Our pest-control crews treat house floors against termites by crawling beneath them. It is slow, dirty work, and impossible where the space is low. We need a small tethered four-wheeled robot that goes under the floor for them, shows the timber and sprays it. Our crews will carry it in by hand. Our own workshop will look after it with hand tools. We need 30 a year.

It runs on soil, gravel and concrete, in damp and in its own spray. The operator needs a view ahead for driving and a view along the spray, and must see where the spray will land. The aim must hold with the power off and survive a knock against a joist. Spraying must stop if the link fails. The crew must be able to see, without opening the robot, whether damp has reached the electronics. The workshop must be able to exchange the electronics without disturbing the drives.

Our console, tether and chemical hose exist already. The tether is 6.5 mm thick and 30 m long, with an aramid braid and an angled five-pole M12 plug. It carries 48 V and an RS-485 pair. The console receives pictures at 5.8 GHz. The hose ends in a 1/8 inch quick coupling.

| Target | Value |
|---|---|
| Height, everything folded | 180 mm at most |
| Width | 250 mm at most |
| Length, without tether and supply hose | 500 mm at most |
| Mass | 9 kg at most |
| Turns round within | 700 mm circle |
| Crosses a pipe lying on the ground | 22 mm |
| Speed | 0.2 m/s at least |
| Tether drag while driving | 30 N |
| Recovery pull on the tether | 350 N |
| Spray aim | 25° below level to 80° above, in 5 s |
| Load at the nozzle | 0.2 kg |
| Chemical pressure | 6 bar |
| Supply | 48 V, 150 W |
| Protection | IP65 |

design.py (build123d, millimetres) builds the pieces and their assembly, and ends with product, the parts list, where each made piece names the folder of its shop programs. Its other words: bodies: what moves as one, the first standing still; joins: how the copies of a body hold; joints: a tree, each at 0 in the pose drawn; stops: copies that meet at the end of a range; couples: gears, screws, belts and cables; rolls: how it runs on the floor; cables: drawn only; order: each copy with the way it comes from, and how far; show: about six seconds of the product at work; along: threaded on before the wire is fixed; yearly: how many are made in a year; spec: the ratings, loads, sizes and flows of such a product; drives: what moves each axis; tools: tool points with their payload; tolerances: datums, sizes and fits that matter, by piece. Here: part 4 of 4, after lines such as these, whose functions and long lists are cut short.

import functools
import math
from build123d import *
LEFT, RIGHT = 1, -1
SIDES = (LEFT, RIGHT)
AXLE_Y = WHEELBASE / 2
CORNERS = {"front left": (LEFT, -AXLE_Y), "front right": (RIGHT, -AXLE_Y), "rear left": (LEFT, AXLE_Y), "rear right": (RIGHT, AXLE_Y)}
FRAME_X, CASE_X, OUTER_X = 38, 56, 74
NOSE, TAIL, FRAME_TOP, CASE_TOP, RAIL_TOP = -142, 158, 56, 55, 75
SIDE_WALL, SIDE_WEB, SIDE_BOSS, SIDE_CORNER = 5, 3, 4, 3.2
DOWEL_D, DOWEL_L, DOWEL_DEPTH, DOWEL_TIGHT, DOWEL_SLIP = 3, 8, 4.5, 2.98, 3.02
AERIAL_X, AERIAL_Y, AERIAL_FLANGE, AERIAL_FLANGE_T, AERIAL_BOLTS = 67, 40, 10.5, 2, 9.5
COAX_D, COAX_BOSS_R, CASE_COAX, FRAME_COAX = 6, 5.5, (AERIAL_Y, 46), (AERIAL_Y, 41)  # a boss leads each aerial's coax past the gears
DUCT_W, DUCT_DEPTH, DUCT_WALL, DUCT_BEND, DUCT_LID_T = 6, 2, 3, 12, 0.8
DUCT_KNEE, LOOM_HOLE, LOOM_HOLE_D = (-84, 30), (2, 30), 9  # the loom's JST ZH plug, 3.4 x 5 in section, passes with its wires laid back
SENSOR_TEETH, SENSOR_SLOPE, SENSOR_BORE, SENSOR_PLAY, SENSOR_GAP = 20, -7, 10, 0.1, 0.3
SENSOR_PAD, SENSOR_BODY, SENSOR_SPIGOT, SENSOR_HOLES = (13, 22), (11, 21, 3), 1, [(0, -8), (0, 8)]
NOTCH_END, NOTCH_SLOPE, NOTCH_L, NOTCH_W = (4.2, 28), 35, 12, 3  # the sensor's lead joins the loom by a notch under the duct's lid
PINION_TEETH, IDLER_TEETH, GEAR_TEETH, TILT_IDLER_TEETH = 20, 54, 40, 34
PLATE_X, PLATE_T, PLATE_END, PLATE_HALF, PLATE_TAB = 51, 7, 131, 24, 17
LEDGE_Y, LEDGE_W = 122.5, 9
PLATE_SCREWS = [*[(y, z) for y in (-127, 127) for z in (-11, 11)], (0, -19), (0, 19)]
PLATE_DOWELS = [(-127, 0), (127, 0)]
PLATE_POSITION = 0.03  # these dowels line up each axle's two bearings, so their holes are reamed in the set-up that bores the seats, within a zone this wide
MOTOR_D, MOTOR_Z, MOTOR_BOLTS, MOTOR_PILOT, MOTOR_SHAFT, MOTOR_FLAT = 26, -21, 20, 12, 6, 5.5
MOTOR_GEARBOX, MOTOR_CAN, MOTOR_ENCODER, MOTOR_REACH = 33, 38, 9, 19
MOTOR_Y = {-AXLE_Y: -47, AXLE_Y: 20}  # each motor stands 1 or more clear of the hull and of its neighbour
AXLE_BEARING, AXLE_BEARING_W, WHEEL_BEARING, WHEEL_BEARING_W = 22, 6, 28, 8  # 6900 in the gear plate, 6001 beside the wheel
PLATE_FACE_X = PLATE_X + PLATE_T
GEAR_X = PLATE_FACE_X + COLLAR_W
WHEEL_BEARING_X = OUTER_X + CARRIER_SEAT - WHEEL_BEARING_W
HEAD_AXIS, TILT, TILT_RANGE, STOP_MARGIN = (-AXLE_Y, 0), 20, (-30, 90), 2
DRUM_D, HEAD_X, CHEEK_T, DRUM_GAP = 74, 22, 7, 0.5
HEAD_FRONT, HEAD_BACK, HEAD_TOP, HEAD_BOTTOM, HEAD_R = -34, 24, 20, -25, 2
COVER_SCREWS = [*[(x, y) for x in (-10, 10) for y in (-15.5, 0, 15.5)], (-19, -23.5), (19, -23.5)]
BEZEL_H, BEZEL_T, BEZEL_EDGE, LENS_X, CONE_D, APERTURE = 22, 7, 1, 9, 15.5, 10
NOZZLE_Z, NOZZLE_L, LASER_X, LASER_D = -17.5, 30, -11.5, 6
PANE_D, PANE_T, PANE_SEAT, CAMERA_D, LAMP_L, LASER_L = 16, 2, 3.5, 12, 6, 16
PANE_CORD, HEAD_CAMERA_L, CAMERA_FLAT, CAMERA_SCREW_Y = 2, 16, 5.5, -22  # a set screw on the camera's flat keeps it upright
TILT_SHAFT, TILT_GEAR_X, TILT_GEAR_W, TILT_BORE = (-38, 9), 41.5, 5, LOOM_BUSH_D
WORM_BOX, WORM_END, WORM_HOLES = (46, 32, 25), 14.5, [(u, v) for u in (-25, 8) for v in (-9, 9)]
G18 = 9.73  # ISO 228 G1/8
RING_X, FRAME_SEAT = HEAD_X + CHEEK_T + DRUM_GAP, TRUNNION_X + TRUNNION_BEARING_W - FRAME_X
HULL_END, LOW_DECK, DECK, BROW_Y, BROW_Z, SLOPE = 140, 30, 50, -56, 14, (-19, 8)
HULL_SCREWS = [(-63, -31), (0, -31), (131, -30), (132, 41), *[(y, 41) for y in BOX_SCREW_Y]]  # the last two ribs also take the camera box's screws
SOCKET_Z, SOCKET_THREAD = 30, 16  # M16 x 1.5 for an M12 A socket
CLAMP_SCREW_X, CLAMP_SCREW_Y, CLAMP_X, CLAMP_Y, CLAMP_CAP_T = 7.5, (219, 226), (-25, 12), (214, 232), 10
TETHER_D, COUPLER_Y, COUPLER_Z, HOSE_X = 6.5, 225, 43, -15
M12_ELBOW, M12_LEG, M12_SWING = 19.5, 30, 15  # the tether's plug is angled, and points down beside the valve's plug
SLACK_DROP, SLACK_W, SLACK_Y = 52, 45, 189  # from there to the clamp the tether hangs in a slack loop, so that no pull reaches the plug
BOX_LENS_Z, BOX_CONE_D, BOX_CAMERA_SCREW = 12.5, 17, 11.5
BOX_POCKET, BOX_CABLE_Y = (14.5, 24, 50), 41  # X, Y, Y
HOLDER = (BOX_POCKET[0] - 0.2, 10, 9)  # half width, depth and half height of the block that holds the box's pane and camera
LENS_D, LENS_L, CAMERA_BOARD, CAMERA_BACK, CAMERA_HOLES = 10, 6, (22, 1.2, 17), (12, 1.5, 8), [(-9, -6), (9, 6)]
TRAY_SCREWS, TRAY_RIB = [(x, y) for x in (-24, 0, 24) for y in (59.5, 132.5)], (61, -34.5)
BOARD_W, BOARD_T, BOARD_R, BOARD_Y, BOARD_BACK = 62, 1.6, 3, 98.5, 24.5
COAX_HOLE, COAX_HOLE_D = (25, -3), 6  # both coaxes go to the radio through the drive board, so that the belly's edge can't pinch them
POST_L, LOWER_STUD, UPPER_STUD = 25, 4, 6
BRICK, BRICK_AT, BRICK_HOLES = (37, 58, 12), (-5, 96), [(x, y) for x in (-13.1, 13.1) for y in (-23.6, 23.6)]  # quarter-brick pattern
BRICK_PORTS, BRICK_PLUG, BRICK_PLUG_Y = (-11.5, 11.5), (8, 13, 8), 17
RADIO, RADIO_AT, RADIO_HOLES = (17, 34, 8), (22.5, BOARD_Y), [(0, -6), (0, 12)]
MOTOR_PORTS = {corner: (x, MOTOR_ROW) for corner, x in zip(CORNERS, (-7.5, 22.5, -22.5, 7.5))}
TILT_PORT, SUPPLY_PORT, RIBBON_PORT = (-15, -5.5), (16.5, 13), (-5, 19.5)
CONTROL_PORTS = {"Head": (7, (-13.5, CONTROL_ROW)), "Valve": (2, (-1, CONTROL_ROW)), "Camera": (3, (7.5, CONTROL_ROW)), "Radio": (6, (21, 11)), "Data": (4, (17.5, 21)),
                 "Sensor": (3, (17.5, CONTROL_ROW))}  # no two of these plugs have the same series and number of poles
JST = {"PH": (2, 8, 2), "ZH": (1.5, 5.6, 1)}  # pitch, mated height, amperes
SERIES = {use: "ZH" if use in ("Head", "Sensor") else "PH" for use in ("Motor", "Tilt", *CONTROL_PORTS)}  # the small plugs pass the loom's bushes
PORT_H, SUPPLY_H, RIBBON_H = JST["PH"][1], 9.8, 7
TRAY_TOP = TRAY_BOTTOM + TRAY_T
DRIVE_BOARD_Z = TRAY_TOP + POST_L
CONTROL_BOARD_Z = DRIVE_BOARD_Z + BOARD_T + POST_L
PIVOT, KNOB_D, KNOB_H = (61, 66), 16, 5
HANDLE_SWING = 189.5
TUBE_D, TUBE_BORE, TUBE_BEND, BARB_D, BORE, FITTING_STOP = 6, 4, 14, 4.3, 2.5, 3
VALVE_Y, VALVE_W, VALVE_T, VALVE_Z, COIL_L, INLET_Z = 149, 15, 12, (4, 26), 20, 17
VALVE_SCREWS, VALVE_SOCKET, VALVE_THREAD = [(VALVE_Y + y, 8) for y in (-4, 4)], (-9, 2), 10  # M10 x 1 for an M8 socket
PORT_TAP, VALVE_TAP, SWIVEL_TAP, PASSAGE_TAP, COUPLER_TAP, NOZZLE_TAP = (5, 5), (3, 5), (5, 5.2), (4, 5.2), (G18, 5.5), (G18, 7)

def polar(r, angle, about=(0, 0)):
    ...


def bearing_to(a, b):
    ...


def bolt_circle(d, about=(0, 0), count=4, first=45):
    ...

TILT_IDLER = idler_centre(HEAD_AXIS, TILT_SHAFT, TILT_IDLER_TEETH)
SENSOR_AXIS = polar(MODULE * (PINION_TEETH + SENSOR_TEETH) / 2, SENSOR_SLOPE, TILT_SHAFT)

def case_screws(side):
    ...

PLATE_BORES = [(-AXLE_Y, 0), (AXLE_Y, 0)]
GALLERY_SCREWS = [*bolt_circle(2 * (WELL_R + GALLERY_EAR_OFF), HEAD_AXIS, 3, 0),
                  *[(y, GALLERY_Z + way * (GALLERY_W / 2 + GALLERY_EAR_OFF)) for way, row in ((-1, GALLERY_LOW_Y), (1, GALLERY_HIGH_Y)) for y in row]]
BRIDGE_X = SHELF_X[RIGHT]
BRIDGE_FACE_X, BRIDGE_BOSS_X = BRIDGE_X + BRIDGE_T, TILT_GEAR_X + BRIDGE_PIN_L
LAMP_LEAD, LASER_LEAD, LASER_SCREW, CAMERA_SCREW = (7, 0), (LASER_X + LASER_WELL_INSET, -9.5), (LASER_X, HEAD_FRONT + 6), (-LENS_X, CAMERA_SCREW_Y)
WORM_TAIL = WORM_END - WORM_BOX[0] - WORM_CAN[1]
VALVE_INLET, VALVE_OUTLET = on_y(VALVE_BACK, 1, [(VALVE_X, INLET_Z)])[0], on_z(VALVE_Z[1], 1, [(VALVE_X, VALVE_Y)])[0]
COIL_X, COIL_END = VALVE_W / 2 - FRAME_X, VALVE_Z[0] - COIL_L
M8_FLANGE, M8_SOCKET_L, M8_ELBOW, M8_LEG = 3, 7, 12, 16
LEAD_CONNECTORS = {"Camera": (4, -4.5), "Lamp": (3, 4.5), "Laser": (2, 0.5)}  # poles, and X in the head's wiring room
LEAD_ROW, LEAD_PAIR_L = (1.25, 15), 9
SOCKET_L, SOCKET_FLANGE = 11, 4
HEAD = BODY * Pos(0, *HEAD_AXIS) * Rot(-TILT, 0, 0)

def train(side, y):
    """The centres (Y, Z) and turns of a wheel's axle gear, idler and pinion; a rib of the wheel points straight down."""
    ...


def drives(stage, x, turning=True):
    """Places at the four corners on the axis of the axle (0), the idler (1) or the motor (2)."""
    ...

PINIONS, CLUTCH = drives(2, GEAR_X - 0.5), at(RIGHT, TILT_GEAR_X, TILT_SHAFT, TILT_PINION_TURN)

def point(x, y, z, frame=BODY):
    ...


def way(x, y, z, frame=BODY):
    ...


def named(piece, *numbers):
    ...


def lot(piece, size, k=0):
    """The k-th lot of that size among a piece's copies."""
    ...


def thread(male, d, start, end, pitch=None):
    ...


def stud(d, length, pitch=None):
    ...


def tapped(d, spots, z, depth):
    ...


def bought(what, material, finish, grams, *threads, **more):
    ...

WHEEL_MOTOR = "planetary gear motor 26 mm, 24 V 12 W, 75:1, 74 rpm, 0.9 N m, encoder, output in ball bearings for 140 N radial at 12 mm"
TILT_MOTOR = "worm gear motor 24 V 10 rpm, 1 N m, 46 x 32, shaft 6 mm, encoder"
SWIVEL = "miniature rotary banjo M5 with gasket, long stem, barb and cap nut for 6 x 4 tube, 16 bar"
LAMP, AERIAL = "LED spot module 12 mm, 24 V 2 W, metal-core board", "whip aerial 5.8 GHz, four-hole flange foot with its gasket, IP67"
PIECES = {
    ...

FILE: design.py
    "Idler bush": bought("sintered bronze bush 6 x 10 x 10", "sintered bronze", "bronze", 3.3),
    "Tilt idler bush": bought("sintered bronze bush 6 x 10 x 5", "sintered bronze", "bronze", 1.7),
    "Loom bush": bought("plastic sleeve bush 9 x 10 x 8", "PA6", "black plastic", 0.3), "Cable bush": bought("plastic sleeve bush 10 x 12 x 6", "PA6", "black plastic", 0.3),
    "Coax bush": bought("plastic sleeve bush 4 x 6 x 4", "PA6", "black plastic", 0.1),
    "Key": bought("parallel key DIN6885 A 3 x 3 x 10, steel C45", "steel C45", "bright steel", 0.7),
    "Gear key": bought("parallel key DIN6885 A 4 x 4 x 10, steel C45", "steel C45", "bright steel", 1.2),
    "Hub shim": bought("shim ring DIN 988 10 x 16 x 1, stainless", "stainless spring steel 301", "stainless steel", 1),
    "Axle washer": bought("large washer ISO7093 M5, 15 x 1, stainless", "stainless steel 304", "stainless steel", 1.2),
    "Wheel motor": bought(WHEEL_MOTOR, "steel", "grey zinc steel", 205, *tapped(3, bolt_circle(MOTOR_BOLTS), 0, 5.5)),
    "Wheel motor shaft": bought(WHEEL_MOTOR, "steel C45", "steel", 6),
    "Tilt motor": bought(TILT_MOTOR, "zinc alloy", "zinc alloy", 152, *tapped(3, WORM_HOLES, 0, 5)),
    "Tilt motor shaft": bought(TILT_MOTOR, "steel", "steel", 8.6),
    "Head camera": bought("HD barrel camera 12 x 16, with a flat on top, 12 V 1 W", "brass", "black plastic", 8),
    "Deck camera": bought("HD board camera 22 x 17 with a 10 mm lens barrel, 12 V 1 W", "FR4", "black plastic", 3),
    "Lamp": bought(LAMP, "aluminium", "white paint", 1.5), "Lamp LED": bought(LAMP, "silicone", "#e6e66a plastic", 0.1),
    "Laser": bought("sealed laser pointer module 6 mm with glass window, IP67, 3.3 V, 1 mW", "brass", "nickel", 2.5),
    "Nozzle": bought("fan spray nozzle G1/8 with anti-drip check valve", "stainless steel 316", "stainless steel", 16, stud(G18, 6)),
    "Swivel stem": bought(SWIVEL, "stainless steel 316", "stainless steel", 9, stud(5, 4)), "Swivel elbow": bought(SWIVEL, "stainless steel 316", "stainless steel", 6),
    "Swivel seal": bought(SWIVEL, "rubber FKM", "black rubber", 0.03),
    "Hose fitting": bought("miniature hose nipple M5 with gasket, barb and cap nut for 6 x 4 tube, 16 bar", "stainless steel 316", "blackened steel", 5, stud(5, 4)),
    "Coupler": bought("quick coupler socket G1/8, self-sealing, 16 bar", "stainless steel 316", "blackened steel", 18, stud(G18, 5)),
    "Valve": bought("solenoid valve 2/2, closed at rest, M5 ports, FKM seat 1.5, 24 V 4 W, 16 bar, IP65", "stainless steel 316", "black plastic", 55,
                    *[thread(False, PORT_TAP[0], port.position, (port * Pos(0, 0, -PORT_TAP[1])).position) for port in (VALVE_INLET, VALVE_OUTLET)]),
    "Valve socket": bought("sealed bulkhead socket M8, 3 poles, M10 x 1 thread, with leads, 60 V 3 A", "brass", "nickel", 5, stud(VALVE_THREAD, M8_SOCKET_L),
                           thread(False, 8, (0, 0, M8_FLANGE), (0, 0, M8_FLANGE - 6), 1)),
    "Valve plug": bought("sealed angled plug M8, 3 poles, moulded on the valve's lead, 60 V 3 A", "PA6", "black plastic", 4, stud(8, 5, 1)),
    "Feed tube": bought("polyurethane tube 6 x 4, 10 bar, 420 mm", "TPU", "#8fb6cf plastic", 8, flexible=True, tube=TUBE_D),  # behind the valve, and open to the nozzle
    "Inlet hose": bought("braided polyurethane hose 6 x 4, black, 20 bar, 240 mm", "TPU", "black rubber", 5, flexible=True, tube=TUBE_D),
    "Cable tie": bought("cable tie 2.5 x 100", "PA6", "white plastic", 0.3, flexible=True),
    "Converter": bought("DC-DC converter, quarter brick, 48 V to 24 V 150 W, with input fuse and two keyed sockets", "aluminium", "black plastic", 72),
    "Radio": bought("video and telemetry radio 5.8 GHz, two U.FL aerial sockets, 12 V 2 W", "aluminium", "nickel", 12),
    "Aerial foot": bought(AERIAL, "brass", "brass", 5), "Aerial whip": bought(AERIAL, "TPE", "white plastic", 0.2),
    "Humidity card": bought("humidity indicator card, cobalt-free, one spot of 60 %, cut to 14 x 20", "PA6", "white plastic", 0.1),  # blotting paper, reckoned as plastic
    **{f"{level} standoff": bought(f"hexagon standoff M3 x {POST_L}, male {length}", "brass", "nickel", 5.3, *tapped(3, [(0, 0)], POST_L, 7), stud(3, length))
       for level, length in (("Lower", LOWER_STUD), ("Upper", UPPER_STUD))},
    **{f"{use} connector": bought(f"JST {SERIES[use]} socket and plug, {poles} poles, top entry, {JST[SERIES[use]][2]} A", "PA6", "white plastic", 0.15 * poles)
       for use, poles in (("Motor", 6), ("Tilt", 6), *[(use, poles) for use, (poles, _) in CONTROL_PORTS.items()])},
    **{f"{use} lead connector": bought(f"keyed wire-to-wire plug and socket, {poles} poles, pitch 1, 1 A", "PA6", "white plastic", 0.1) for use, (poles, _) in LEAD_CONNECTORS.items()},
    "Supply connector": bought("JST XH socket and plug, 4 poles, top entry, 3 A a pole", "PA6", "white plastic", 1),
    "Ribbon connector": bought("box header and ribbon plug, 2 x 13 poles, pitch 2", "PBT-GF30", "black plastic", 2.5),
    "Tether socket": bought("sealed bulkhead socket M12, 5 poles, M16 x 1.5 thread, with leads, 60 V 4 A", "brass", "nickel", 18, stud(SOCKET_THREAD, SOCKET_L),
                            thread(False, 12, (0, 0, SOCKET_FLANGE), (0, 0, SOCKET_FLANGE - 9), 1)),
    "Tether plug": bought("sealed angled plug M12, 5 poles, moulded on the tether, 60 V 4 A", "PA6", "black plastic", 23, stud(12, 8, 1)),
    "Tether ferrule": bought("stop sleeve with two collars for 6.5 mm cable, swaged on the tether's aramid braid, 1 kN", "stainless steel 316", "stainless steel", 9),
}

X, UP, DOWN, BACK, AHEAD = [1, 0, 0], way(0, 0, 1), way(0, 0, -1), way(0, 1, 0), way(0, -1, 0)
HEAD_UP, HEAD_DOWN, HEAD_AHEAD = way(0, 0, 1, HEAD), way(0, 0, -1, HEAD), way(0, -1, 0, HEAD)
CASE_SCREW_COUNT = len(case_screws(LEFT))
SIDE_NAMES = {LEFT: "Left", RIGHT: "Right"}
BODIES, JOINTS, COUPLES, DRIVES, JOINS, TREADS = {"chassis": ["Hull-1"]}, [], [], [], [], []


def hinge(name, members, spot, x, axis=X, **more):
    BODIES[name] = members
    JOINTS.append({"name": name, "type": "hinge", "on": "chassis", "moves": name, "at": point(x, *spot), "axis": axis, **more})


def gear_train(name, driven, gears, idler_teeth):
    COUPLES.append({"follows": f"{name} idler", "drive": driven, "ratio": -GEAR_TEETH / idler_teeth, "between": [gears[1], gears[0]]})
    COUPLES.append({"follows": f"{name} motor", "drive": f"{name} idler", "ratio": -idler_teeth / PINION_TEETH, "between": [gears[2], gears[1]]})


def join(how, first, *others):
    JOINS.extend([first, other, how] for other in others)


for n, (corner, (side, y)) in enumerate(CORNERS.items(), 1):
    k, front = (n - 1) % 2, y < 0
    wheel = [f"Front wheel-{k + 1}", f"Wheel disc-{k + 1}"] if front else [f"Rear tyre-{k + 1}", f"Rear rim-{k + 1}"]
    (axle, _), (idler, _), (motor, _) = train(side, y)
    turning = ("Axle", "Axle gear", "Gear key", "Key", "Axle bearing inner", "Wheel bearing inner", "Hub shim", "Hub", "Axle washer", "Axle screw", "Hub cap")
    hinge(f"{corner} wheel", [*wheel, *lot("Wheel screw", 4, n - 1), *[f"{piece}-{n}" for piece in turning]], axle, side * WHEEL_BEARING_X)
    hinge(f"{corner} idler", [f"Idler-{n}", f"Idler bush-{n}"], idler, side * GEAR_X)
    hinge(f"{corner} motor", [f"Wheel motor shaft-{n}", f"Pinion-{n}", f"Pinion set screw-{n}"], motor, side * PLATE_X)
    gear_train(corner, f"{corner} wheel", [f"Axle gear-{n}", f"Idler-{n}", f"Pinion-{n}"], IDLER_TEETH)
    DRIVES.append({"joint": f"{corner} wheel", "by": [f"Wheel motor-{n}", f"Wheel motor shaft-{n}"], "rated": 1.6, "peak": 3, "speed": 222})
    TREADS.append([f"{corner} wheel", wheel[0]])
    join("glue", *wheel)  # structural adhesive, without a break all round
    join("press", f"Axle-{n}", f"Axle bearing inner-{n}", f"Wheel bearing inner-{n}")
    join("press", f"Gear plate-{k + 1}", f"Axle bearing outer-{n}", f"Idler pin-{n}")
    join("press", f"Seal carrier-{n}", f"Wheel bearing outer-{n}", f"Lip seal-{n}")
    join("press", f"Idler-{n}", f"Idler bush-{n}")

HEAD_COPIES = {"Head": 1, "Drum cheek": 2, "Cheek screw": 8, "Stop pin": 2, "Cheek seal": 2, "Trunnion seal": 2, "Trunnion bearing inner": 2, "Head gasket": 1,
               "Head cover": 1, "Head cover screw": len(COVER_SCREWS), "Bezel": 1, "Bezel screw": 6, "Pane": 2, "Pane seal": 2, "Head camera": 1, "Lamp": 1, "Lamp LED": 1, "Laser": 1,
               "Laser set screw": 1, "Camera set screw": 1, **{f"{use} lead connector": 1 for use in LEAD_CONNECTORS},
               "Nozzle": 1, "Passage plug": 2, "Swivel stem": 1, "Swivel seal": 2, "Tilt gear": 1, "Tilt gear screw": 4, "Loom bush": 1}
TILT_AXIS, TILT_LIMITS = [-1, 0, 0], [angle - TILT for angle in TILT_RANGE]
hinge("head tilt", [copy for piece, count in HEAD_COPIES.items() for copy in lot(piece, count)], HEAD_AXIS, 0, TILT_AXIS, range=TILT_LIMITS)
hinge("tilt idler", ["Tilt idler-1", "Tilt idler bush-1"], TILT_IDLER, -TILT_GEAR_X, TILT_AXIS)
hinge("tilt motor", ["Tilt motor shaft-1", "Clutch hub-1", "Clutch ring-1", "Tilt pinion-1", "Pinion set screw-5", "Clutch bearing inner-1"], TILT_SHAFT, -FRAME_X, TILT_AXIS)
gear_train("tilt", "head tilt", ["Tilt gear-1", "Tilt idler-1", "Tilt pinion-1"], TILT_IDLER_TEETH)

hinge("tilt sensor", ["Sensor gear-1", "Sensor magnet-1"], SENSOR_AXIS, -BRIDGE_X, TILT_AXIS)
COUPLES.append({"follows": "tilt sensor", "drive": "tilt motor", "ratio": -PINION_TEETH / SENSOR_TEETH, "between": ["Sensor gear-1", "Tilt pinion-1"]})
DRIVES.append({"joint": "head tilt", "by": ["Tilt motor-1", "Tilt motor shaft-1"], "rated": 1.8, "peak": 3, "speed": 30})
hinge("handle", [*lot("Handle arm", 2), "Handle grip-1", *lot("Grip screw", 2), *lot("Pivot bolt", 2)], PIVOT, 0, range=[0, HANDLE_SWING],
      holds_by=["Wave washer-1", "Handle arm-1"])
for k, side in enumerate(SIDES):
    join("press", f"{SIDE_NAMES[side]} frame-1", *lot("Hull dowel", 2, k), *lot("Case dowel", 2, k), f"Coax bush-{k + 1}")
    join("press", f"Gear plate-{k + 1}", *lot("Plate dowel", 2, k))
    join("glue", f"Handle arm-{k + 1}", f"Pivot bolt-{k + 1}")  # screwed in with threadlocker
    join("press", f"Drum ring-{k + 1}", f"Trunnion bearing outer-{k + 1}")
    join("press", f"Drum cheek-{k + 1}", f"Stop pin-{k + 1}", f"Trunnion bearing inner-{k + 1}")
join("press", "Right frame-1", *lot("Bridge dowel", 2), "Loom bush-2")
join("press", "Tilt gear-1", "Loom bush-1")
join("press", "Camera box-1", "Cable bush-1")
join("press", "Tilt bridge-1", "Tilt idler pin-1", "Clutch bearing outer-1")
join("press", "Clutch ring-1", "Clutch hub-1", "Tilt pinion-1")
join("press", "Tilt idler-1", "Tilt idler bush-1")
join("press", "Sensor gear-1", "Sensor magnet-1")
join("solder", "Lamp-1", "Lamp LED-1")
join("glue", "Head-1", "Lamp-1")  # heat-conducting adhesive
join("glue", "Head-1", "Nozzle-1", "Laser-1", *lot("Passage plug", 2))
join("glue", "Tether clamp-1", "Coupler-1")
join("glue", "Camera box-1", *lot("Camera screw", 2))
join("glue", "Window-1", "Humidity card-1")  # by its two ends, with the spot up
join("press", "Feed tube-1", "Hose fitting-3", "Swivel elbow-1")
join("press", "Inlet hose-1", *lot("Hose fitting", 2))
join("tie", "Cable tie-1", "Feed tube-1")
ON_DRIVE_BOARD = [*lot("Motor connector", 4), "Tilt connector-1", "Supply connector-1", "Ribbon connector-1"]
ON_CONTROL_BOARD = [*[f"{use} connector-1" for use in CONTROL_PORTS], "Ribbon connector-2"]
join("solder", "Drive board-1", *ON_DRIVE_BOARD)
join("solder", "Control board-1", *ON_CONTROL_BOARD)


def put(members, direction=None, travel=0, **more):
    members = [members] if isinstance(members, str) else members
    return {"put": members, **({"from": direction, "travel": travel} if direction else {}), **more}


def group(name, steps, direction, travel):
    return [{"group": name, "steps": steps}, put(f"@{name}", direction, travel)]


def bearing(kind, n):
    return [f"{kind} bearing inner-{n}", f"{kind} bearing outer-{n}"]


def frame_steps(k, side):
    out, inward = [side, 0, 0], [-side, 0, 0]
    clutch = [put("Clutch hub-1"), put("Clutch ring-1", inward, 8), put("Tilt pinion-1", inward, 8)]
    valve = [put("Valve-1"), put("Hose fitting-2", BACK, 10), put("Hose fitting-3", UP, 10)]
    own = [] if side == LEFT else [
        put([*lot("Bridge dowel", 2), "Loom bush-2"], out, 15),
        put(["Tilt motor-1", "Tilt motor shaft-1"], inward, 20), put(lot("Tilt motor screw", 4), out, 25), *group("clutch", clutch, out, 20),
        put("Pinion set screw-5", way(1, 0, 0, CLUTCH), 6), *group("valve", valve, inward, 10), put(lot("Valve screw", 2), inward, 20)]
    seals = [f"Ring seal-{k + 1}", *["Well seal-1"] * (side == LEFT)]
    steps = [put(f"{SIDE_NAMES[side]} frame-1"), put(lot("Hull dowel", 2, k), inward, 10), put([*lot("Case dowel", 2, k), f"Coax bush-{k + 1}"], out, 10), put(seals, inward, 5),
             *group(f"ring {k + 1}", [put(f"Drum ring-{k + 1}"), put(bearing("Trunnion", k + 1), out, 10)], inward, 10), put(lot("Ring screw", 4, k), out, 30),
             put(f"Plug seal-{k + 1}", inward, 5), put(f"Grease plug-{k + 1}", inward, 10), *own, put(f"Hull seal-{k + 1}", inward, 40)]
    return [*group(f"frame {k + 1}", steps, out, 45), put(lot("Hull screw", len(HULL_SCREWS), k), out, 30)]


def gear_case_steps(k, side):
    """The gears are meshed in sight on the plate, and the case goes over them; the lip seals come last, over a sleeve that covers the keyway."""
    out, inward, ends = [side, 0, 0], [-side, 0, 0], (k + 1, k + 3)
    case, plate = [put(f"{SIDE_NAMES[side]} gear case-1")], [put(f"Gear plate-{k + 1}"), put(lot("Plate dowel", 2, k), out, 10), put(named("Idler pin", *ends), out, 20)]
    for n in ends:
        carrier = [put(f"Seal carrier-{n}"), put(bearing("Wheel", n), inward, 10)]
        axle = [put(f"Axle-{n}"), put(f"Gear key-{n}", way(1, 0, 0, drives(0, 0)[n - 1]), 5), put(f"Axle gear-{n}", out, 45)]
        case += [put(f"Carrier seal-{n}", out, 5), *group(f"carrier {n}", carrier, out, 10), put(lot("Carrier screw", 4, n - 1), inward, 25)]
        plate += [put(bearing("Axle", n), out, 10), put([f"Wheel motor-{n}", f"Wheel motor shaft-{n}"], inward, 25), put(lot("Motor screw", 4, n - 1), out, 20),
                  put(f"Pinion-{n}", out, 15), put(f"Pinion set screw-{n}", way(1, 0, 0, PINIONS[n - 1]), 6), *group(f"axle {n}", axle, out, 15),
                  *group(f"idler {n}", [put(f"Idler-{n}"), put(f"Idler bush-{n}", inward, 12)], out, 15)]
    case += [*group(f"plate {k + 1}", plate, inward, 50), put(lot("Gear plate screw", len(PLATE_SCREWS), k), inward, 15), put(named("Lip seal", *ends), out, 25),
             put([f"Aerial foot-{k + 1}", f"Aerial whip-{k + 1}"], UP, 10), put(lot("Aerial screw", 4, k), UP, 40)]
    return [put(f"Case seal-{k + 1}", out, 20), *group(f"gear case {k + 1}", case, out, 100), put(lot("Screw seal", CASE_SCREW_COUNT, k), out, 5),
            put(lot("Case screw", CASE_SCREW_COUNT, k), out, 30)]


def wheel_steps(n, side, y):
    out, inward, k = [side, 0, 0], [-side, 0, 0], (n - 1) % 2
    first, second = (f"Front wheel-{k + 1}", f"Wheel disc-{k + 1}") if y < 0 else (f"Rear rim-{k + 1}", f"Rear tyre-{k + 1}")
    return [put(f"Hub shim-{n}", out, 20), put(f"Key-{n}", way(1, 0, 0, drives(0, 0)[n - 1]), 5), put(f"Hub-{n}", out, 20), put(f"Axle washer-{n}", out, 5),
            put(f"Axle screw-{n}", out, 12), *group(f"wheel {n}", [put(first), put(second, inward, 40)], out, 35), put(f"Hub cap-{n}", out, 10),
            put(lot("Wheel screw", 4, n - 1), out, 25)]


HEAD_STEPS = [
    put("Head-1"), put("Passage plug-1", HEAD_DOWN, 8), put("Passage plug-2", X, 8), put("Head camera-1", HEAD_AHEAD, 25), put(["Lamp-1", "Lamp LED-1"], HEAD_AHEAD, 12),
    put("Camera set screw-1", HEAD_UP, 16), put("Laser-1", HEAD_AHEAD, 18), put("Laser set screw-1", HEAD_DOWN, 8), put(lot("Pane seal", 2), HEAD_AHEAD, 6), put(lot("Pane", 2), HEAD_AHEAD, 6),
    put("Nozzle-1", HEAD_AHEAD, 10), put("Bezel-1", HEAD_AHEAD, 40), put(lot("Bezel screw", 6), HEAD_AHEAD, 12),
    put([f"{use} lead connector-1" for use in LEAD_CONNECTORS], HEAD_UP, 10), put("Head gasket-1", HEAD_UP, 5), put("Head cover-1", HEAD_UP, 5), put(lot("Head cover screw", len(COVER_SCREWS)), HEAD_UP, 10),
    *[step for k, side in enumerate(SIDES) for step in (
        put(f"Cheek seal-{k + 1}", [side, 0, 0], 6), put(f"Drum cheek-{k + 1}", [side, 0, 0], 6), put(lot("Cheek screw", 4, k), [side, 0, 0], 25),
        put(f"Stop pin-{k + 1}", [side, 0, 0], 15), put(f"Trunnion seal-{k + 1}", [side, 0, 0], 12))]]
TRAY_STEPS = [put("Tray-1"), put("Converter-1", UP, 5), put(lot("Converter screw", 4), UP, 20), put("Radio-1", UP, 20), put(lot("Radio screw", 2), UP, 15),
              put(lot("Lower standoff", 4), UP, 20), *group("drive board", [put("Drive board-1"), put(ON_DRIVE_BOARD, UP, 5)], UP, 5), put(lot("Upper standoff", 4), UP, 10),
              *group("control board", [put("Control board-1"), put(ON_CONTROL_BOARD, UP, 5)], UP, 5), put(lot("Board screw", 4), UP, 10)]
BRIDGE_STEPS = [put("Tilt bridge-1"), put(bearing("Clutch", 1), TILT_AXIS, 10), put("Tilt idler pin-1", X, 15),
                *group("tilt idler", [put("Tilt idler-1"), put("Tilt idler bush-1", X, 10)], X, 8),
                put("Angle sensor-1", TILT_AXIS, 5), put(lot("Sensor screw", 2), TILT_AXIS, 10),
                *group("sensor gear", [put("Sensor gear-1"), put("Sensor magnet-1", TILT_AXIS, 5)], X, 10)]
HOLDER_STEPS = [put("Camera holder-1"), put("Deck camera-1", BACK, 10), put(lot("Holder screw", 2), BACK, 8), put("Pane-3", AHEAD, 5), put("Pane seal-3", AHEAD, 5)]
BOX_STEPS = [put("Camera box-1"), put("Cable bush-1", DOWN, 8), *group("deck camera", HOLDER_STEPS, UP, 25),
             put(lot("Camera screw", 2), AHEAD, 12), put("Camera gasket-1", UP, 5), put("Camera lid-1", UP, 5), put(lot("Camera lid screw", 4), UP, 8)]
HANDLE_STEPS = [put("Handle grip-1"), put("Handle arm-1", X, 5), put("Handle arm-2", TILT_AXIS, 5), put("Grip screw-1", X, 15), put("Grip screw-2", TILT_AXIS, 15)]
ORDER = [
    put("Hull-1"), put(["Tether socket-1", "Valve socket-1"], BACK, 15), put(lot("Deck seal", 2), UP, 5), put("Deck plate-1", UP, 25),
    put(named("Screw seal", 2 * CASE_SCREW_COUNT + 1, 2 * CASE_SCREW_COUNT + 2), UP, 5), put(lot("Deck screw", 2), UP, 10),
    *frame_steps(1, RIGHT), *group("head", HEAD_STEPS, X, 20), put("Tilt gear-1", TILT_AXIS, 20), put(lot("Tilt gear screw", 4), TILT_AXIS, 25),
    put("Loom bush-1", TILT_AXIS, 20), *group("tilt bridge", BRIDGE_STEPS, TILT_AXIS, 20), put("Bridge screw-1", TILT_AXIS, 20),
    # The closed head's loom has come through gear, bush and bridge plug first; it and the sensor's lead now go through the frame, and the lid holds both
    put("Duct lid-1", TILT_AXIS, 10), put(lot("Duct screw", 3), TILT_AXIS, 20),
    *frame_steps(0, LEFT), put(["Swivel stem-1", *lot("Swivel seal", 2), "Swivel elbow-1"], X, 45),
    put("Window gasket-1", UP, 30), *group("window", [put("Window-1"), put("Humidity card-1", DOWN, 5)], UP, 30), put("Tail plate-1", UP, 30), put(lot("Tail screw", 6), UP, 30),
    put("Camera box seal-1", UP, 30), *group("camera box", BOX_STEPS, UP, 30), put(lot("Camera box screw", 4), UP, 30),
    *group("handle", HANDLE_STEPS, UP, 30), put(lot("Wave washer", 2), UP, 25), put("Pivot bolt-1", X, 30), put("Pivot bolt-2", TILT_AXIS, 30),
    put("Tether clamp-1", DOWN, 10), put(lot("Clamp screw", 2), UP, 12), put("Coupler-1", TILT_AXIS, 10), put("Hose fitting-1", BACK, 10),
    put("Inlet hose-1", in_place="threaded"), put("Feed tube-1", in_place="threaded"), put("Cable tie-1", in_place="tied"),
    put("Gallery gasket-1", X, 10), put("Gallery lid-1", X, 10), put(lot("Gallery screw", len(GALLERY_SCREWS)), X, 20),
    *gear_case_steps(1, RIGHT), *gear_case_steps(0, LEFT),
    # Every lead hangs out of the belly, and is plugged in there before the tray goes in; the coaxes are first dropped through their hole in the drive board
    put("Tray seal-1", DOWN, 5), *group("tray", TRAY_STEPS, DOWN, 75), put(lot("Tray screw", len(TRAY_SCREWS)), DOWN, 12),
    *[step for n, (side, y) in enumerate(CORNERS.values(), 1) for step in wheel_steps(n, side, y)],
    put("Tether plug-1", path=[[12 * v for v in BACK], [80 * v for v in DOWN]]), put("Tether ferrule-1", DOWN, 10), put("Clamp cap-1", DOWN, 10),
    put(lot("Clamp cap screw", 2), UP, 35), put("Valve plug-1", BACK, 10),
]


CABLE_BEND = 3.3  # radius, in diameters


def cable(d, colour, corners, in_head=(), on_floor=()):
    """A cable round these corners: first those in the head, then in the chassis, then on the floor."""
    corners = [*[point(*corner, HEAD) for corner in in_head], *[point(*corner) for corner in corners], *on_floor]
    path = FilletPolyline(*map(tuple, corners), radius=CABLE_BEND * d).wire().order_edges()
    stations = [(path[0] @ 0, path[0] % 0), *[(edge @ 1, edge % 1) for edge in path]]
    turns_with_head = [bool(in_head) and all(spot.X > -RING_X for spot, _ in stations[:k + 1]) for k in range(len(stations))]
    return {"d": d, "finish": f"{colour} rubber", "through": [["head tilt" if turns else "chassis", [round(v, 2) for v in spot], [round(v, 4) for v in heading]]
                                                              for turns, (spot, heading) in zip(turns_with_head, stations)]}


# The cables' ways. Each lead to the tray has a fold of slack, so that its plug comes out of the belly with the tray. All
ENCODER_X, GAP_Y = MOTOR_GEARBOX + MOTOR_CAN + MOTOR_ENCODER / 2 - PLATE_X, BOARD_Y + BOARD_BACK + 1.6
LOW_Z, HIGH_Z = DRIVE_BOARD_Z + BOARD_T, CONTROL_BOARD_Z + BOARD_T
BRICK_PLUG_END, BRICK_PLUG_Z = BRICK_AT[1] + BRICK_PLUG_Y, TRAY_TOP + BRICK[2] + BRICK_PLUG[2] / 2
SOCKET_BACK, DUCT_X = HULL_END - SOCKET_L, DUCT_DEPTH / 2 - BRIDGE_FACE_X
FOLD_BACK, FOLD_Z, OVER_Z, LOOP_Z, SUPPLY_FOLD = 60, (-5, 12, 29), 33.5, 38, 81
LEAD_Y = MOTOR_Y[-AXLE_Y] + 8  # where the leads leave the two outer motors
# From each encoder to its fold, and the fold's X and front Y
MOTOR_WAYS = {"front left": ([(-ENCODER_X, LEAD_Y, -15), (-22, -33.5, -10), (-7.5, -33.5, -10), (-7.5, -24, FOLD_Z[0])], -7.5, 25),
              "front right": ([(ENCODER_X, -14, -13), (22.5, -6, FOLD_Z[0])], 22.5, 25),
              "rear left": ([(-ENCODER_X, 26, -13), (-30, 35, FOLD_Z[0])], -30, 42),
              "rear right": ([(ENCODER_X, -LEAD_Y, -15), (22, 33.5, -10), (7.5, 33.5, -10), (7.5, 43, FOLD_Z[0])], 7.5, 25)}


def down_to(port, board_top, z, high=PORT_H, aside=0):
    """The last two corners of a lead that comes down from the height z on to its plug."""
    x, y = port[0] + aside, BOARD_Y + port[1]
    return [(x, y, z), (x, y, board_top + high)]


def to_control(use, z=OVER_Z, aside=0):
    return down_to(CONTROL_PORTS[use][1], HIGH_Z, z, JST[SERIES[use]][1], aside)


def motor_lead(corner):
    start, x, front = MOTOR_WAYS[corner]
    low, middle, high = FOLD_Z
    return cable(2.5, "black", [*start, (x, FOLD_BACK, low), (x, FOLD_BACK, middle), (x, front, middle), (x, front, high), *down_to(MOTOR_PORTS[corner], LOW_Z, high)])


def tilt_lead():
    """From the worm motor's encoder in a loop, and between the boards to its plug."""
    x, z, (low, middle, high) = -FRAME_X + WORM_BOX[2] / 2, TILT_SHAFT[1], FOLD_Z
    return cable(2.5, "black", [(x, TILT_SHAFT[0] - WORM_TAIL + MOTOR_ENCODER, z), (x, 43, z), (-21, 43, high), (-19.5, FOLD_BACK + 2, high), (-19.5, FOLD_BACK + 2, low), (-12, 28, low),
                                (-12, 28, middle), *down_to(TILT_PORT, LOW_Z, middle)])


def data_lead():
    """From the tether's socket in a long fold under the deck, and back to its plug."""
    z, (there, back) = OVER_Z + 1.5, (12, 28)
    return cable(2, "grey", [(0, SOCKET_BACK, SOCKET_Z + 2), (3, 121, SOCKET_Z + 4), (there, 100, z), (there, 45, z), (back, 45, z), (back, 82, z),
                             (CONTROL_PORTS["Data"][1][0], 100, LOOP_Z), *to_control("Data", LOOP_Z)])


def sensor_lead():
    """From the angle sensor by the notch in the bridge, and beside the loom through the frame to the control board."""
    (y, z), x, lane = SENSOR_AXIS, -BRIDGE_BOSS_X - SENSOR_BODY[2] / 2, 3.5
    mouth, hole = polar(-NOTCH_L - 3, NOTCH_SLOPE, NOTCH_END), NOTCH_END[0]
    return cable(1.2, "grey", [(x, y + SENSOR_BODY[0] / 2, z), (x, mouth[0], z), (DUCT_X, mouth[0], z), (DUCT_X, *mouth), (DUCT_X, *NOTCH_END), (lane, *NOTCH_END),
                               (lane, hole, 2), (lane, 18, 2), (lane, 18, OVER_Z - 1.5), *to_control("Sensor", OVER_Z - 1.5)])


def tether():
    """From its plug down in the slack loop, back to the ferrule's axis, through the clamp and to the floor."""
    y, axis = HULL_END + SOCKET_FLANGE + M12_ELBOW, (0, SOCKET_Z)
    low = polar(SLACK_DROP, M12_SWING - 90, axis)
    loop = [(polar(M12_LEG, M12_SWING - 90, axis), y), (low, y), (polar(SLACK_W, M12_SWING, low), (y + SLACK_Y) / 2), (polar(SLACK_W, M12_SWING, axis), SLACK_Y), (axis, SLACK_Y)]
    return cable(TETHER_D, "black", [*[(x, along, z) for (x, z), along in loop], (0, 254, SOCKET_Z), (8, 274, -30)],
                 on_floor=[(40, 303, TETHER_D / 2), (83, 329, TETHER_D / 2), (128, 358, TETHER_D / 2), (200, 421, TETHER_D / 2)])


def head_lead(use, d, colour, k, start):
    """A unit's own lead up to its connector under the cover; and the loom's, down in a loop that takes the twist, by trunnion and duct to the control board."""
    x, (middle, z), step = LEAD_CONNECTORS[use][1], LEAD_ROW, 1.6 * k
    loop = [(x, middle + LEAD_PAIR_L / 2, z), (x, 11, z), (x / 2 + 1, 11, -step), (x / 2 + 1, step, -step), (-HEAD_X, step, 0)]
    slope = bearing_to(HEAD_AXIS, DUCT_KNEE)
    mouth, lane, (y, high) = polar(step, slope - 90, polar(-2, slope, HEAD_AXIS)), -2 * k - 1, (LOOM_HOLE[0], LOOM_HOLE[1] - step)
    knee = [(DUCT_X, *polar(step, slope - 90, polar(-3.5, slope, DUCT_KNEE))), (DUCT_X, DUCT_KNEE[0] + 3.5, high)]
    way_out = [(-36, *mouth), (DUCT_X, *mouth), *knee, (DUCT_X, y, high), (lane, y, high), (lane, y, 2), (lane, 18, 2), (lane, 18, OVER_Z)]
    return [cable(d, colour, [], in_head=[*start, (x, -8.5, z), (x, middle - LEAD_PAIR_L / 2, z)]),
            cable(d, colour, [*way_out, *to_control("Head", aside=-2 * k)], in_head=loop)]


def valve_lead(colour, k):
    (x, z), y = VALVE_SOCKET, GAP_Y + 3
    return cable(1.2, colour, [(x + k, HULL_END - M8_SOCKET_L, z), (x + k, y, z), (x + k, y, -14 - k), (-32 - k, y, -14 - k), (-32 - k, GAP_Y, OVER_Z), *to_control("Valve", aside=-k)])


def coax(side):
    """From an aerial through the boss in its case and the hole in the frame, in a fold, between the boards and down through the lower one to its U.FL plug on the radio."""
    lane, (y, z), low, top, over, under = 15 + 1.5 * side, FRAME_COAX, FOLD_Z[0], TRAY_TOP + RADIO[2], 8, -19
    hole = (COAX_HOLE[0] + side, BOARD_Y + COAX_HOLE[1] - 0.8 * side)
    x, plug_y = RADIO_AT[0] - 2 + 2.5 * side, RADIO_AT[1] - RADIO[1] / 2 + 4
    return cable(1.2, "grey", [(side * AERIAL_X, y, CASE_TOP - SIDE_WALL), (side * AERIAL_X, y, CASE_COAX[1] - 1), (side * (CASE_X - 3), y, CASE_COAX[1] - 1), (side * 45, y, z),
                               (side * 36, y, z), (side * 20, y - 7, z), (lane, y - 10, z - 1), (lane, -10, 20), (lane, -10, low), (lane, FOLD_BACK - 4, low), (lane, FOLD_BACK + 4, over),
                               (lane, plug_y - side, over), (*hole, over), (*hole, under), (x, plug_y, under), (x, plug_y, top)])


# 48 V, 3.2 A: from the console's fuse, switch and latching stop button, which cuts this rail and so every drive, by the tether and its socket to the converter's plug.
#   30 m of 0.75 mm2 drop 4 V. The tether's other three cores are the RS-485 pair, which a TVS array guards on the control board, and its screen; the video goes back by radio.
# 24 V, 6 A: from the converter to the drive board and its 5 A fuse. One DRV8871 bridge for each wheel motor, limited to 0.94 A, and for the tilt motor, limited
#   to 0.24 A; each brakes by shorting. A wheel motor held back for 2 s is taken back to its rated torque. With all five at their limits the rail carries 4.5 A. Each motor's cable also carries its encoder.
#   The angle sensor, beyond the clutch, gives the head's true angle (248 degrees at the sensor from stop to stop). When it and the motor's encoder part by 2 degrees,
#   the clutch has slipped: the controller shuts the valve, warns, and takes the sensor's angle. The head is held level or higher while the robot drives.
# 24 V, 0.5 A: through a 1 A fuse on the drive board and the ribbon, with all signals, to the control board. There a resettable fuse and a 60 V MOSFET each serve
#   the lamp (head loom, 0.1 A, fuse 0.2 A) and the valve (M8 socket, 0.17 A, fuse 0.3 A, with a diode; it shuts in reset and when the link fails).
# 12 V, 1 A: short-circuit-proof step-down module on the control board, for the head camera (head loom), the deck camera and the radio.
# 3.3 V, 1 A: a like module, for the controller, the gyro, the RS-485 link to the console (data lead), the encoders, the laser (head loom) and the angle sensor
#   (its own lead, to the controller's ADC).
CABLES = [
    tether(),
    *[cable(1.5, colour, [(x, SOCKET_BACK, SOCKET_Z - 1), (x, 123, SOCKET_Z), (x, SUPPLY_FOLD - x, LOOP_Z), (-24 - x, SUPPLY_FOLD - x, LOOP_Z), (-24 - x, GAP_Y, LOOP_Z), (-24 - x, GAP_Y, 0),
                          (BRICK_AT[0] + BRICK_PORTS[0] - x, GAP_Y, BRICK_PLUG_Z), (BRICK_AT[0] + BRICK_PORTS[0] - x, BRICK_PLUG_END, BRICK_PLUG_Z)])
      for x, colour in ((-2, "brown"), (2, "blue"))],
    *[cable(1.8, colour, [(BRICK_AT[0] + BRICK_PORTS[1] + x, BRICK_PLUG_END, BRICK_PLUG_Z), (BRICK_AT[0] + BRICK_PORTS[1] + x, GAP_Y, BRICK_PLUG_Z), (SUPPLY_PORT[0] + x, GAP_Y, -4),
                          (SUPPLY_PORT[0] + x, GAP_Y, 8.5), *down_to(SUPPLY_PORT, LOW_Z, 8.5, SUPPLY_H, x)])
      for x, colour in ((-2, "red"), (2, "black"))],
    data_lead(),
    cable(1, "grey", [(RIBBON_PORT[0], y, z + RIBBON_H) for y, z in ((BOARD_Y + RIBBON_PORT[1] + 2.5, LOW_Z), (GAP_Y, LOW_Z), (GAP_Y, HIGH_Z), (BOARD_Y + RIBBON_PORT[1] + 2.5, HIGH_Z))]),
    *map(motor_lead, CORNERS),
    tilt_lead(),
    *head_lead("Camera", 1.5, "black", 0, [(-LENS_X, HEAD_FRONT + PANE_SEAT + HEAD_CAMERA_L, 0), (-LENS_X, -8.5, 0)]),
    *head_lead("Lamp", 1.2, "white", 1, [(LAMP_LEAD[0], HEAD_FRONT + PANE_SEAT + LAMP_L, 0), (LAMP_LEAD[0], -8.5, 0)]),
    *head_lead("Laser", 1, "red", -1, [(LASER_X, HEAD_FRONT - 3 + LASER_L, NOZZLE_Z), (*LASER_LEAD, NOZZLE_Z), (*LASER_LEAD, -5), (0, -8.5, -5)]),
    valve_lead("red", 1), valve_lead("black", -1),
    cable(3, "black", [(VALVE_SOCKET[0], HULL_END + M8_FLANGE + M8_ELBOW, VALVE_SOCKET[1] - M8_LEG), (VALVE_SOCKET[0], HULL_END + M8_FLANGE + M8_ELBOW, COIL_END - 11),
                       (COIL_X, VALVE_Y, COIL_END - 11), (COIL_X, VALVE_Y, COIL_END)]),
    cable(1.8, "black", [(0, BOX_POCKET[1] + HOLDER[1] + CAMERA_BOARD[1] + CAMERA_BACK[1], DECK + BOX_LENS_Z), (0, BOX_CABLE_Y + 2, DECK + BOX_LENS_Z), (0, BOX_CABLE_Y + 2, 38),
                         (3.5, BOX_CABLE_Y + 2, 2), (3.5, 56, 2), (3.5, 56, OVER_Z), *to_control("Camera")]),
    cable(2.2, "black", [(RADIO_AT[0] - 1, RADIO_AT[1] + RADIO[1] / 2, TRAY_TOP + RADIO[2] / 2), (RADIO_AT[0] - 1, GAP_Y, TRAY_TOP + RADIO[2] / 2), (RADIO_AT[0] - 1, GAP_Y, OVER_Z + 1),
                         *to_control("Radio", OVER_Z + 1)]),
    coax(LEFT), coax(RIGHT), sensor_lead(),
]


def dowel_positions(face, seats, holes):
    """The plate dowels' holes, from the face where plate and case meet and from the two bearing seats."""
    return {"general": "ISO 2768-mK", "datums": [face, *seats], "features": [{"at": hole, "position": PLATE_POSITION} for hole in holes]}


LEDGE_SPOT = (-LEDGE_Y - 1, 0)
TOLERANCES = {"Gear plate": dowel_positions([*LEDGE_SPOT, PLATE_T], [[*spot, PLATE_T - AXLE_BEARING_W / 2] for spot in PLATE_BORES],
                                            [[*spot, PLATE_T - DOWEL_DEPTH / 2] for spot in PLATE_DOWELS]),
              **{f"{SIDE_NAMES[side]} gear case": dowel_positions([side * PLATE_FACE_X, *LEDGE_SPOT], [[side * (OUTER_X - SIDE_WEB / 2), *spot] for spot in PLATE_BORES],
                                                                  [[side * (PLATE_FACE_X + DOWEL_DEPTH / 2), *spot] for spot in PLATE_DOWELS]) for side in SIDES}}

product = {
    "name": "Underfloor termite-control robot",
    "yearly": 30,
    "pieces": PIECES,
    "bodies": BODIES,
    "joins": JOINS,
    "joints": JOINTS,
    "stops": [{"joint": "handle", "at": 0, "between": ["Handle arm-1", "Tail plate-1"]}, {"joint": "handle", "at": HANDLE_SWING, "between": ["Handle arm-1", "Hull-1"]}],
    "couples": COUPLES,
    "drives": DRIVES,
    "tools": [{"on": "Nozzle-1", "at": point(0, HEAD_FRONT - NOZZLE_L, NOZZLE_Z, HEAD), "payload_kg": 0.2}],
    "rolls": {"along": [0, -1, 0], "wheels": TREADS},
    "cables": CABLES,
    "order": ORDER,
    "tolerances": TOLERANCES,
    "show": [{"move": {"roll": 300}, "seconds": 2}, {"light": True, "seconds": 0.4}, {"move": {"head tilt": TILT_LIMITS[1]}, "seconds": 1.3},
             {"move": {"head tilt": TILT_LIMITS[0]}, "seconds": 1.6}, {"move": {"head tilt": 0, "roll": 0}, "seconds": 1.8}],
    "spec": {"grams": 8000,
             "volts": 48, "watts": 150, "ip": 65,
             "loads": [{"on": "Tether ferrule-1", "newtons": 350, "way": BACK, "at": point(0, COUPLER_Y, SOCKET_Z)}],
             "flows": [{"of": "water", "bar": 6, "bore": 1.5, "in": point(CLAMP_X[0] - 30, COUPLER_Y, COUPLER_Z), "out": point(0, HEAD_FRONT - NOZZLE_L + 1, NOZZLE_Z, HEAD)}]},
}
